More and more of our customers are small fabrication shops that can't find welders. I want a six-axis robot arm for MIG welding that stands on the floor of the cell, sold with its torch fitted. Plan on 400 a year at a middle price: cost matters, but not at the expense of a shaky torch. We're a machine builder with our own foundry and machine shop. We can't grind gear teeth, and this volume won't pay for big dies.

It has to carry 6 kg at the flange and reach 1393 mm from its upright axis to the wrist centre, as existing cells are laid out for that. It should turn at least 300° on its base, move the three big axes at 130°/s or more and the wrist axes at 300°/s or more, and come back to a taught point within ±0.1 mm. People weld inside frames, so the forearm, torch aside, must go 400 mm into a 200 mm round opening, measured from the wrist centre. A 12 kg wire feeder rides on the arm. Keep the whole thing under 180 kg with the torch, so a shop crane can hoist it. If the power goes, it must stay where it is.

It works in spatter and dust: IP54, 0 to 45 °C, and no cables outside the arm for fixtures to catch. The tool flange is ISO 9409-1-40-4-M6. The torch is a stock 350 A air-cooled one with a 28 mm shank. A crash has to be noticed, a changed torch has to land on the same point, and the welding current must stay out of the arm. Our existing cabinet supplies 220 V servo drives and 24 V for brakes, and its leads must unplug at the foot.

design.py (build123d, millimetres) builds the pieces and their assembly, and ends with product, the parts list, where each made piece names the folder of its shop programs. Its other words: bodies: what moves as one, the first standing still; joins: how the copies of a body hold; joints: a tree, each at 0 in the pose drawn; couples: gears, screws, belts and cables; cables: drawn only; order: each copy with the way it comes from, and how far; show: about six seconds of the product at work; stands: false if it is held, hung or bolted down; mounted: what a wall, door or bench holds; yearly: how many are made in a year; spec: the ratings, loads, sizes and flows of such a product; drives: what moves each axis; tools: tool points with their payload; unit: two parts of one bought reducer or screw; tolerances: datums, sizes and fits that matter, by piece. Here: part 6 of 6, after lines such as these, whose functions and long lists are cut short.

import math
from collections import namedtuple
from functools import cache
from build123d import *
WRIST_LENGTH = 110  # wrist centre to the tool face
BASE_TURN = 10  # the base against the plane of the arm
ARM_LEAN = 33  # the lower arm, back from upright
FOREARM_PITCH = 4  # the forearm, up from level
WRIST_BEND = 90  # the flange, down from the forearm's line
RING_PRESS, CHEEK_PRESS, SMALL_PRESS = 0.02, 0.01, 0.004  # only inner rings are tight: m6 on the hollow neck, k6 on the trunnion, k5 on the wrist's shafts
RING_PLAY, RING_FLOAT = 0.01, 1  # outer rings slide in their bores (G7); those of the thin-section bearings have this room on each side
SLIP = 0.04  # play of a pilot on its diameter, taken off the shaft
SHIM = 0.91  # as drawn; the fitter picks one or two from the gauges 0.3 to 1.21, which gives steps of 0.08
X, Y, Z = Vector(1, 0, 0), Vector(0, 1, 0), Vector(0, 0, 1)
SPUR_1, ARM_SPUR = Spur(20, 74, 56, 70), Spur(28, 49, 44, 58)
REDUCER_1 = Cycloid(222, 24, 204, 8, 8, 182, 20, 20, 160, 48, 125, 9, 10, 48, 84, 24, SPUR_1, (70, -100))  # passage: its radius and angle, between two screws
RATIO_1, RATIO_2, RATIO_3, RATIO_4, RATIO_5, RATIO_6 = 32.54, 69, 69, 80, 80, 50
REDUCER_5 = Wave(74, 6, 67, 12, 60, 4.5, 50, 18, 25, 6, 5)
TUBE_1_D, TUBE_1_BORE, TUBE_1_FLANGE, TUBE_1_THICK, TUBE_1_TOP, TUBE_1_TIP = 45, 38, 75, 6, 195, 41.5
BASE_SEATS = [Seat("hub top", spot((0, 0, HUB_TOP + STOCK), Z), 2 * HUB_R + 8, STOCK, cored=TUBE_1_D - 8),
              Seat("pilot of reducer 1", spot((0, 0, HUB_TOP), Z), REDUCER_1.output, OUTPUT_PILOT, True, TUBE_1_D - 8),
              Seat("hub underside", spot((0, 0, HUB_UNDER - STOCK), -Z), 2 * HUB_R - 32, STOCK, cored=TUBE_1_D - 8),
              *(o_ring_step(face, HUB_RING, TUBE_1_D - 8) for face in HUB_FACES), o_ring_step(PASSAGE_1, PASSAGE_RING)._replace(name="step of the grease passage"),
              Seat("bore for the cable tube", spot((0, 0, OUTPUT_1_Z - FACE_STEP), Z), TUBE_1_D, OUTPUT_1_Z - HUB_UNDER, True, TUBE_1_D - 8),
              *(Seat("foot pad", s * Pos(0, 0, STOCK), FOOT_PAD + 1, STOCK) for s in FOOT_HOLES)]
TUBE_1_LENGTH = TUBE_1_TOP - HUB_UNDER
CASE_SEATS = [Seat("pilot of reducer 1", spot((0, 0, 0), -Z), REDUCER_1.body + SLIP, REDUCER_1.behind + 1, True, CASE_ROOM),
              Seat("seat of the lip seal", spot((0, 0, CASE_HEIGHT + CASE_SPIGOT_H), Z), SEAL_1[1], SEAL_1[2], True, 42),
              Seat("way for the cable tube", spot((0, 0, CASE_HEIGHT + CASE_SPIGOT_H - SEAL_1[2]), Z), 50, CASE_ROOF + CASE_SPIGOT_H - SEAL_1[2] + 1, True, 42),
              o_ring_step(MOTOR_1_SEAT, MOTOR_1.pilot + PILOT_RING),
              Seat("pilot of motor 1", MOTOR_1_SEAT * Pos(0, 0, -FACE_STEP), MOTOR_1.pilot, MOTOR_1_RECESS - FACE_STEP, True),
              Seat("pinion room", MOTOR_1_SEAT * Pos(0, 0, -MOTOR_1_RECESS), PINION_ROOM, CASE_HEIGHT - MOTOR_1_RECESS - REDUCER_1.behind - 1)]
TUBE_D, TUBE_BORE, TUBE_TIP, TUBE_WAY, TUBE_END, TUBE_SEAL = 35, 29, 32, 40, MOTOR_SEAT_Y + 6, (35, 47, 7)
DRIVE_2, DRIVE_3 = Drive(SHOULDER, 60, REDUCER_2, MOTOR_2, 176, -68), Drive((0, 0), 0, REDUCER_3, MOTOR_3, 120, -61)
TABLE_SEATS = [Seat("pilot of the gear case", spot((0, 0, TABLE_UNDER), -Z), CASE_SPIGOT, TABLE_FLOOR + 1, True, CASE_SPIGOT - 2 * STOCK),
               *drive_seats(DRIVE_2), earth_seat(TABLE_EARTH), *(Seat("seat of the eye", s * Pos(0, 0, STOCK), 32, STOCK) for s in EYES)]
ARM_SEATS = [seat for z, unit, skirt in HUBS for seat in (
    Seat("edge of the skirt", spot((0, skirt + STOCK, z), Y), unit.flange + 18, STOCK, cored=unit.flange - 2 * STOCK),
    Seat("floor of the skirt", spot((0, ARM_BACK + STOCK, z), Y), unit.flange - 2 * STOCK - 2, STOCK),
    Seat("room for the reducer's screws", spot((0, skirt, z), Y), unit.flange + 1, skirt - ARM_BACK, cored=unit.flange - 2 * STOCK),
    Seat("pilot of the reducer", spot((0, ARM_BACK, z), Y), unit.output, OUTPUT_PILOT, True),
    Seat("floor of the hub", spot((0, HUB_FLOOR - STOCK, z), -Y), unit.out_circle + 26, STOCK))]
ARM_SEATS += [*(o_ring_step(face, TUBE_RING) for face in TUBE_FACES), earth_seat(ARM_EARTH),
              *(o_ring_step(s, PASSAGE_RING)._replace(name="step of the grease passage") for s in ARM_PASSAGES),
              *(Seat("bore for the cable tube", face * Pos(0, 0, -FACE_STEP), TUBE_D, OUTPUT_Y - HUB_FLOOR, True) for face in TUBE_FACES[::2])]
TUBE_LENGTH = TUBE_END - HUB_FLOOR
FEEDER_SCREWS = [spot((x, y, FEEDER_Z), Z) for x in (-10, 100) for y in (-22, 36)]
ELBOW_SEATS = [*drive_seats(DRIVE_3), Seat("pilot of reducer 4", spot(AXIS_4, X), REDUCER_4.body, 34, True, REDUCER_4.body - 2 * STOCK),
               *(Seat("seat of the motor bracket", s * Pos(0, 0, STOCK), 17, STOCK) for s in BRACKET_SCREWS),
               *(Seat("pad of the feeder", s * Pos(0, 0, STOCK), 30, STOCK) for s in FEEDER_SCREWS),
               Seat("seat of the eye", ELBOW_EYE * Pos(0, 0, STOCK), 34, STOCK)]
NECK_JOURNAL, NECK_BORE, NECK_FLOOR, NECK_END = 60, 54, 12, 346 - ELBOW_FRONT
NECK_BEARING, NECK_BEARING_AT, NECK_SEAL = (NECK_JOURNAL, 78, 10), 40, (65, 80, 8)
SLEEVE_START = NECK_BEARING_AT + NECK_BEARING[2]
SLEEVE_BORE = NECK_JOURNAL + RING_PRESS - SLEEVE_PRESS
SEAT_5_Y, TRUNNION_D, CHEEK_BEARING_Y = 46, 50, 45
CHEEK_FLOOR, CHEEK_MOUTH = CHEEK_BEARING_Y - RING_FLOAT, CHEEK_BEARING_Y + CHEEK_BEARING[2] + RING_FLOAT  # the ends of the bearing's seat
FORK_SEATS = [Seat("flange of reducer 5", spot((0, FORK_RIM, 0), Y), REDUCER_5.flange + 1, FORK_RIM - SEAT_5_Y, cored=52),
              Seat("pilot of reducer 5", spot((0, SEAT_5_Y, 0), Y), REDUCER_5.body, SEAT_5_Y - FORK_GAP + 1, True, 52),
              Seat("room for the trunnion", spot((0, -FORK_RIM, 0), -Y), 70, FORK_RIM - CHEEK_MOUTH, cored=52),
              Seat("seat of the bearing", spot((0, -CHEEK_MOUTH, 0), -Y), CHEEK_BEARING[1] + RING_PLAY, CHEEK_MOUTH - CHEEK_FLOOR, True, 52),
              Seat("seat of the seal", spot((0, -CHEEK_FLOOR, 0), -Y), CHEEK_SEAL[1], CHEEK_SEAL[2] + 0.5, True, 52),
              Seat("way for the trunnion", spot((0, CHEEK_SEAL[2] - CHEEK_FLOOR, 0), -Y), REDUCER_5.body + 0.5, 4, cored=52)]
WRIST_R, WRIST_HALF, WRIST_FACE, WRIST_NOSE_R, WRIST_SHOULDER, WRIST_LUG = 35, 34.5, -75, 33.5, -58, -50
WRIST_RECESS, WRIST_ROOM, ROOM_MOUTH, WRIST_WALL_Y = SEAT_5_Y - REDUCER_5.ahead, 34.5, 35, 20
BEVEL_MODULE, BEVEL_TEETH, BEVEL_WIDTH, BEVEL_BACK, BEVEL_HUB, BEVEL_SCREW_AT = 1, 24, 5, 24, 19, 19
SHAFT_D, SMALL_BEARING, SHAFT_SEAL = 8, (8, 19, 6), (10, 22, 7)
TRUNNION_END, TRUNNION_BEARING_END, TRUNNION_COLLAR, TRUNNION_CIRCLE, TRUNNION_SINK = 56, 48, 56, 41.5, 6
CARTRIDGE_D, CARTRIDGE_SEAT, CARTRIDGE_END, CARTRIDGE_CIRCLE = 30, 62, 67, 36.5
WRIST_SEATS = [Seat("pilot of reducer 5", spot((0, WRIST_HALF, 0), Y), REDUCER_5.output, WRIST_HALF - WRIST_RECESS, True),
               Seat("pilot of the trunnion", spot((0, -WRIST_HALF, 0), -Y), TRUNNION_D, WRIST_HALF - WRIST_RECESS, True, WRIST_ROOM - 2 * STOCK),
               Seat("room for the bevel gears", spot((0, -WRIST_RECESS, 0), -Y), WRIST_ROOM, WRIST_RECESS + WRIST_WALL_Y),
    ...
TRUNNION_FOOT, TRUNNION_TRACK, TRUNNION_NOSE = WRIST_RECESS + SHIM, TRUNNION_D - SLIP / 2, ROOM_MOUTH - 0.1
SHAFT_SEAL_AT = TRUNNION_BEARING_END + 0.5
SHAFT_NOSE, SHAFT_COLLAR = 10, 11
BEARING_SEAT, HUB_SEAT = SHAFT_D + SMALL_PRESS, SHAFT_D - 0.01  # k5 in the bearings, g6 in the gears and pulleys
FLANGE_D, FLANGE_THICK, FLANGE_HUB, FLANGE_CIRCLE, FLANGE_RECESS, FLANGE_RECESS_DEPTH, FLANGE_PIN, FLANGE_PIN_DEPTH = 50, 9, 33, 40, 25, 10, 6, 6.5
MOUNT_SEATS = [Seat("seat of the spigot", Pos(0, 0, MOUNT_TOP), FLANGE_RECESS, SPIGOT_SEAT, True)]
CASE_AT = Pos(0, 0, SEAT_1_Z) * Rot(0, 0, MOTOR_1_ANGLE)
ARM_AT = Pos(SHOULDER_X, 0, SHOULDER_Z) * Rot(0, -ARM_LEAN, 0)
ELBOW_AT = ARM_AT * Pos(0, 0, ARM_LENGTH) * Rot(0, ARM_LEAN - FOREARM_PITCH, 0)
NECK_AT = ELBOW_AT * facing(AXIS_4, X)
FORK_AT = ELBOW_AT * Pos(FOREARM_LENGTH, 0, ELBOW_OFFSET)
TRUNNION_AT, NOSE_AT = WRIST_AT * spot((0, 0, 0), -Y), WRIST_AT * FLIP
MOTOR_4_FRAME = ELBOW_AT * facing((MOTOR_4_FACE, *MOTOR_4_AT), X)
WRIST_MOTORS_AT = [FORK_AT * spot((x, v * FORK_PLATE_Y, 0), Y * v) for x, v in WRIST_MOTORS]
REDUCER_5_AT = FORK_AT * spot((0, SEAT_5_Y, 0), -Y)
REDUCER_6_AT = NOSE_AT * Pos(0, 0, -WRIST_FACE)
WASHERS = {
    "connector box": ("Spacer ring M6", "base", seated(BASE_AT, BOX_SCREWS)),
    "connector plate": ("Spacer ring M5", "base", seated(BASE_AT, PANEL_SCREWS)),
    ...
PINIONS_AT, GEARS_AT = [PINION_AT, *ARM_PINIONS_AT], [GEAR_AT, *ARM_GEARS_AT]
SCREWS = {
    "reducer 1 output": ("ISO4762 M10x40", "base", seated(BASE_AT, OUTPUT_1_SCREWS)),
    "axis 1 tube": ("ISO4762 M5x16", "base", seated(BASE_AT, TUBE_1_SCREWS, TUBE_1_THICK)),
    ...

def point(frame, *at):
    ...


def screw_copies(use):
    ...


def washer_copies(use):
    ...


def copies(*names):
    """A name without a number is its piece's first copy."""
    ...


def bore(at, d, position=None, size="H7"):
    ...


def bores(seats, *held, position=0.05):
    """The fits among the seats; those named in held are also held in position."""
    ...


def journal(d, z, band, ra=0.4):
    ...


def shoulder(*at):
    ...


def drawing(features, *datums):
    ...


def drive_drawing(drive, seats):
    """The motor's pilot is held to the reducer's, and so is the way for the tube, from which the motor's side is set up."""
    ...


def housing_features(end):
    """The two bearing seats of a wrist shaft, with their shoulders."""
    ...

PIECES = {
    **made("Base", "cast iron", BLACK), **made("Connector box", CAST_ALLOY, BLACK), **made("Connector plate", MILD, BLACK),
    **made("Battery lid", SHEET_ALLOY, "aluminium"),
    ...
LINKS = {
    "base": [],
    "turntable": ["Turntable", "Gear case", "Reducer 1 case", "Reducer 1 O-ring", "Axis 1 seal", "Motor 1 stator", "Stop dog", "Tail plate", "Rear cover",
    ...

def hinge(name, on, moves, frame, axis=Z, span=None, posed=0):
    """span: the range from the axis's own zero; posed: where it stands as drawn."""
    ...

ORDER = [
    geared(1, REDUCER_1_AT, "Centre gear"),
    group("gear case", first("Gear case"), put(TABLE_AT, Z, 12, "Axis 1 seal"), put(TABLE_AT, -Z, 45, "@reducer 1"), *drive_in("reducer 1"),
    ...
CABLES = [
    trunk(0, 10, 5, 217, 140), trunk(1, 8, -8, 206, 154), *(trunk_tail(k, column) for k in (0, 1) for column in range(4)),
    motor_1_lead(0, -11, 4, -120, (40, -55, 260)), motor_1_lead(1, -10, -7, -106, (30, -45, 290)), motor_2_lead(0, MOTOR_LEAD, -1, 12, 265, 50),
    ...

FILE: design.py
TOLERANCES = {
    "Base": drawing(bores(BASE_SEATS)), "Lower arm": drawing(bores(ARM_SEATS)), "Torch bracket": drawing(bores(MOUNT_SEATS)),
    "Gear case": drawing(bores(CASE_SEATS, "pilot of motor 1", "seat of the lip seal", "way for the cable tube"),
                         (0, REDUCER_1.circle / 2, 0), (0, (REDUCER_1.body + SLIP) / 2, 5)),
    "Turntable": drive_drawing(DRIVE_2, TABLE_SEATS), "Elbow housing": drive_drawing(DRIVE_3, ELBOW_SEATS),
    "Axis 1 cable tube": drawing([journal(TUBE_1_D - SLIP, TUBE_1_LENGTH - 10, 0.01)]), "Cable tube": drawing([journal(TUBE_D - SLIP, TUBE_LENGTH - 10, 0.01)]),
    "Neck ring": drawing([bore(Pos(0, 0, NECK_BEARING_AT + 5), NECK_BEARING[1] + RING_PLAY)]), "Fork": drawing(bores(FORK_SEATS)),
    "Neck": drawing([journal(NECK_JOURNAL + RING_PRESS, SLEEVE_START, 0.01, 0.8)]),
    "Seal sleeve": drawing([journal(SLEEVE_BORE, SLEEVE_START + 6, 0.01)]),
    "Wrist body": drawing([*bores(WRIST_SEATS, "pilot of reducer 5", "bore for the cartridge", "pilot of reducer 6", position=0.04),
                           shoulder(0, WRIST_RECESS, REDUCER_5.output / 2 - 1.5), shoulder(-CARTRIDGE_CIRCLE / 2, 0, -CARTRIDGE_SEAT)],
                          (0, -WRIST_RECESS, TRUNNION_CIRCLE / 2), (0, -WRIST_RECESS - 3, TRUNNION_D / 2)),
    "Trunnion": drawing([*housing_features(TRUNNION_BEARING_END), bore(Pos(0, 0, TRUNNION_END - 3), SHAFT_SEAL[1], size=[0, 0.04]),
                         journal(TRUNNION_TRACK, CHEEK_FLOOR - 3, 0.008), journal(TRUNNION_D + CHEEK_PRESS, CHEEK_BEARING_Y + 3, 0.008)],
                        (0, TRUNNION_CIRCLE / 2, TRUNNION_FOOT), (0, TRUNNION_TRACK / 2, WRIST_HALF)),
    "Bearing cartridge": drawing([*housing_features(CARTRIDGE_END), journal(CARTRIDGE_D - SLIP, CARTRIDGE_SEAT - 10, 0.01, 1.6)],
                                 (-CARTRIDGE_CIRCLE / 2, 0, CARTRIDGE_SEAT + SHIM), ((CARTRIDGE_D - SLIP) / 2, 0, CARTRIDGE_SEAT - 10)),
    "Bevel shaft": drawing([journal(BEARING_SEAT, BEVEL_BACK + 3, 0.003), journal(SHAFT_SEAL[0], SHAFT_SEAL_AT + 2, 0.02)]),
    "Axis 6 shaft": drawing([journal(BEARING_SEAT, BEVEL_BACK + 3, 0.003)]),
    **{f"{name} bearing spacer": drawing([shoulder(SHAFT_COLLAR / 2 - 0.7, 0, end - SMALL_BEARING[2])], (SHAFT_COLLAR / 2 - 0.7, 0, BEVEL_BACK + SMALL_BEARING[2]))
       for name, end in (("Short", TRUNNION_BEARING_END), ("Long", CARTRIDGE_END))},
    "Tool flange": drawing([bore(Pos(0, 0, WRIST_LENGTH - FLANGE_RECESS_DEPTH / 2), FLANGE_RECESS),
                            {"at": [0, 0, WRIST_LENGTH - 1], "d": FLANGE_D, "size": [-0.039, 0], "ra": 1.6}]),  # the rim is h8
}

product = {
    "name": "Six-axis arc-welding robot arm, 6 kg",
    "yearly": 400,
    "pieces": PIECES,
    "bodies": {body: copies(*names) + [name for use, (_, on, _) in SCREWS.items() if on == body for name in screw_copies(use)]
               + [name for use, (_, on, _) in WASHERS.items() if on == body for name in washer_copies(use)] for body, names in LINKS.items()},
    # Lip seals are drawn at the size of their seats, and the standoffs without their clinch
    # The outer rings of all ball bearings slide in their bores; those of the two thin ones float, since the reducer beside each locates the link
    "joins": [[*copies(a, b), how] for a, b, how in (
        ("Rating plate", "Connector box", "glue"), *((f"Standoff-{k}", "Battery lid", "press") for k in (1, 2, 3, 4)),
        ("Axis 1 seal", "Gear case", "press"), ("Neck seal", "Neck ring", "press"), ("Cheek seal", "Fork", "press"),
        ("Harness grommet", "Connector box", "snap"), ("Grommet-1", "Turntable", "snap"), ("Grommet-2", "Elbow housing", "snap"),
        ("Neck bearing inner ring", "Neck", "press"), ("Cheek bearing inner ring", "Trunnion", "press"), ("Bevel shaft seal", "Trunnion", "press"),
        *((f"Shaft bearing inner ring-{k}", "Bevel shaft" if k < 3 else "Axis 6 shaft", "press") for k in (1, 2, 3, 4)),
        ("Tube seal-1", "Turntable", "press"), ("Tube seal-2", "Elbow housing", "press"), ("Seal sleeve", "Neck", "press"),
        ("Axis 4 cable tube", "Neck", "glue"), ("Wrist grommet", "Fork", "snap"), ("Fork dowel", "Neck", "press"), ("Torch dowel", "Torch clamp", "press"),
        *((f"{pin}-{k}", "Torch link", "press") for pin in ("Link pin", "Sensor pin") for k in (1, 2)))],
    # Links can meet within the ranges, and the torch can reach the robot: the controller keeps them apart.
    "joints": [
        hinge("axis 1", "base", "turntable", CASE_AT, Z, (-170, 170), -BASE_TURN),
        hinge("axis 2", "turntable", "lower arm", ARM_AT, Y, (-90, 155), -ARM_LEAN),
        hinge("axis 3", "lower arm", "elbow", ELBOW_AT, -Y, (-85, 170), FOREARM_PITCH - ARM_LEAN),
        hinge("axis 4", "elbow", "forearm", NECK_AT, Z, (-180, 180)),
        hinge("axis 5", "forearm", "wrist", FORK_AT, Y, (-135, 135), WRIST_BEND),
        hinge("axis 6", "wrist", "flange", NOSE_AT * Pos(0, 0, WRIST_LENGTH), Z, (-360, 360)),
        *(hinge(f"{name} {k}", on, f"{name} {k}", places[k - 1]) for k, on in ((1, "turntable"), (2, "turntable"), (3, "elbow"))
          for name, places in (("centre gear", GEARS_AT), ("rotor", PINIONS_AT))),
        hinge("wave generator 4", "elbow", "wave generator 4", NECK_AT), hinge("rotor 4", "elbow", "rotor 4", MOTOR_4_FRAME),
        hinge("wave generator 5", "forearm", "wave generator 5", REDUCER_5_AT, -Z), hinge("rotor 5", "forearm", "rotor 5", WRIST_MOTORS_AT[0]),
        hinge("wave generator 6", "wrist", "wave generator 6", REDUCER_6_AT), hinge("bevel shaft", "wrist", "bevel shaft", TRUNNION_AT * Pos(0, 0, BEVEL_BACK)),
        hinge("rotor 6", "forearm", "rotor 6", WRIST_MOTORS_AT[1]),
    ],
    "couples": [
        *({"follows": follower, "drive": f"axis {k}", "ratio": ratio, "between": copies(f"Reducer {k} input", f"Reducer {k} output"), "unit": True}
          for k, follower, ratio in (
            (1, "centre gear 1", -RATIO_1), (2, "centre gear 2", RATIO_2), (3, "centre gear 3", RATIO_3), (4, "wave generator 4", -RATIO_4),
            (5, "wave generator 5", -RATIO_5), (6, "wave generator 6", -RATIO_6))),
        *({"follows": f"rotor {k}", "drive": f"centre gear {k}", "ratio": -spur.gear / spur.pinion, "between": copies(*pair)} for k, spur, pair in (
            (1, SPUR_1, ("Pinion", "Centre gear")), (2, ARM_SPUR, ("Arm pinion-1", "Arm centre gear-1")), (3, ARM_SPUR, ("Arm pinion-2", "Arm centre gear-2")))),
        {"follows": "rotor 4", "drive": "wave generator 4", "between": copies("Motor 4 pulley", "Reducer 4 pulley"), "belt": "Axis 4 belt-1"},
        {"follows": "rotor 5", "drive": "wave generator 5", "between": ["Wrist pulley-1", "Plain wrist pulley-1"], "belt": "Axis 5 belt-1"},
        {"follows": "bevel shaft", "drive": "wave generator 6", "ratio": -1, "between": ["Bevel gear-1", "Bevel gear-2"]},
        # The belt of axis 6 runs to a pulley on axis 5, so rotor 6 also turns one to one with axis 5; a couple has one drive only
        {"follows": "rotor 6", "drive": "bevel shaft", "between": ["Wrist pulley-2", "Plain wrist pulley-2"], "belt": "Axis 6 belt-1"},
    ],
    # Torques: the lesser of the motor's through the gearing, at 80 %, and the reducer's rating. At top speed the motors run over their
    # rated 3000 rpm, up to 4550, which they may do for a short time.
    "drives": [
        {"joint": "axis 1", "by": copies("Motor 1 stator", "Motor 1 rotor"), "rated": 305, "peak": 910, "speed": 150, "brake": True},
        {"joint": "axis 2", "by": copies("Motor 2 stator", "Motor 2 rotor"), "rated": 412, "peak": 1030, "speed": 160, "brake": True},
        {"joint": "axis 3", "by": copies("Motor 3 stator", "Motor 3 rotor"), "rated": 200, "peak": 500, "speed": 170, "brake": True},
        {"joint": "axis 4", "by": copies("Motor 4 stator", "Motor 4 rotor"), "rated": 34, "peak": 74, "speed": 340, "brake": True},
        {"joint": "axis 5", "by": ["Wrist motor stator-1", "Wrist motor rotor-1"], "rated": 20, "peak": 51, "speed": 340, "brake": True},
        {"joint": "axis 6", "by": ["Wrist motor stator-2", "Wrist motor rotor-2"], "rated": 11, "peak": 23, "speed": 520, "brake": True, "with": "axis 5"},
    ],
    "tools": [{"on": "Tool flange-1", "at": point(NOSE_AT, 0, 0, WRIST_LENGTH), "payload_kg": 6}],
    # Supply, all from the controller's cabinet through the two sockets at the base:
    #   power socket: six drives, three-phase 0 to 220 V; the peaks, for 3 s at most, are 17, 25 and 13 A on the 40 A poles (axes 1 to 3), and 5, 3.3 and 3.3 A
    #   on the 16 A poles, which also carry the six brake outputs, 24 V, 0.3 to 0.8 A each
    #   earth: from the power socket to the earth screw in the connector box, and in each motor lead to that motor's frame, which earths its link;
    #   the lower arm has no motor, and is bonded to the turntable by a lead of its own
    #   signal socket: six encoder inputs, RS-485 with 5 V 0.15 A each, and the motors' thermal protectors; the battery board adds 3.6 V, 0.2 mA, which keeps
    #   the encoders' counts while the power is off
    # Motors 1 and 2 have a motor lead (phases, earth, brake) and an encoder lead of their own; the power trunk and the signal trunk carry
    # axes 3 to 6 to the junction block in the elbow, where a motor lead and an encoder lead go on to each motor. The harness is of torsion cable, greased in
    # the tubes, and is held only at grommets and clamps far from them: it twists over 0.55 m or more on axes 1 to 3, and over 0.34 m on axis 4.
    # Every lead that twists is gripped on both sides of its joint, so that no plug takes the twist.
    # The collision sensor's 24 V switch is wired into the torch, whose hose package (with the welding supply) takes it to the cabinet.
    # The stop buttons are on the cabinet and the pendant: they cut the drives and the brake outputs, and the brakes close.
    # The cabinet holds the main switch and the fuses. The cables are drawn along their ways, without their slack and their plugs
    "cables": CABLES,
    "tolerances": TOLERANCES,
    "order": ORDER,
    "show": [
        {"move": {"axis 1": -40, "axis 2": 55, "axis 3": 20, "axis 4": 25, "axis 5": -35, "axis 6": -40}, "seconds": 1.5},
        {"move": {"axis 1": 35, "axis 2": 62, "axis 3": 30, "axis 4": -25, "axis 5": -30, "axis 6": 40}, "seconds": 2.5, "steady": True},
        {"move": {"axis 1": 10, "axis 2": 30, "axis 3": 35, "axis 4": 160, "axis 5": -60, "axis 6": 180}, "seconds": 1.3},
        {"move": {"axis 1": 0, "axis 2": 0, "axis 3": 0, "axis 4": 0, "axis 5": 0, "axis 6": 0}, "seconds": 1.3},
    ],
    "stands": False,
    "mounted": ["Base-1"],
    "spec": {
        "grams": 152000,
        # Plugs, board and belts lie in sealed rooms; the turntable's covers have gaskets, and what runs in along the harness leaves by its drains
        "volts": 220, "ip": 54, "celsius": [0, 45], "mates": [["Tool flange-1", f"PCD {FLANGE_CIRCLE}"]],
        "loads": [{"on": "Elbow housing-1", "newtons": 120, "way": [0, 0, -1], "at": point(ELBOW_AT * FEEDER_SCREWS[-1], 0, 0, 0)}],  # the wire feeder
    },
}
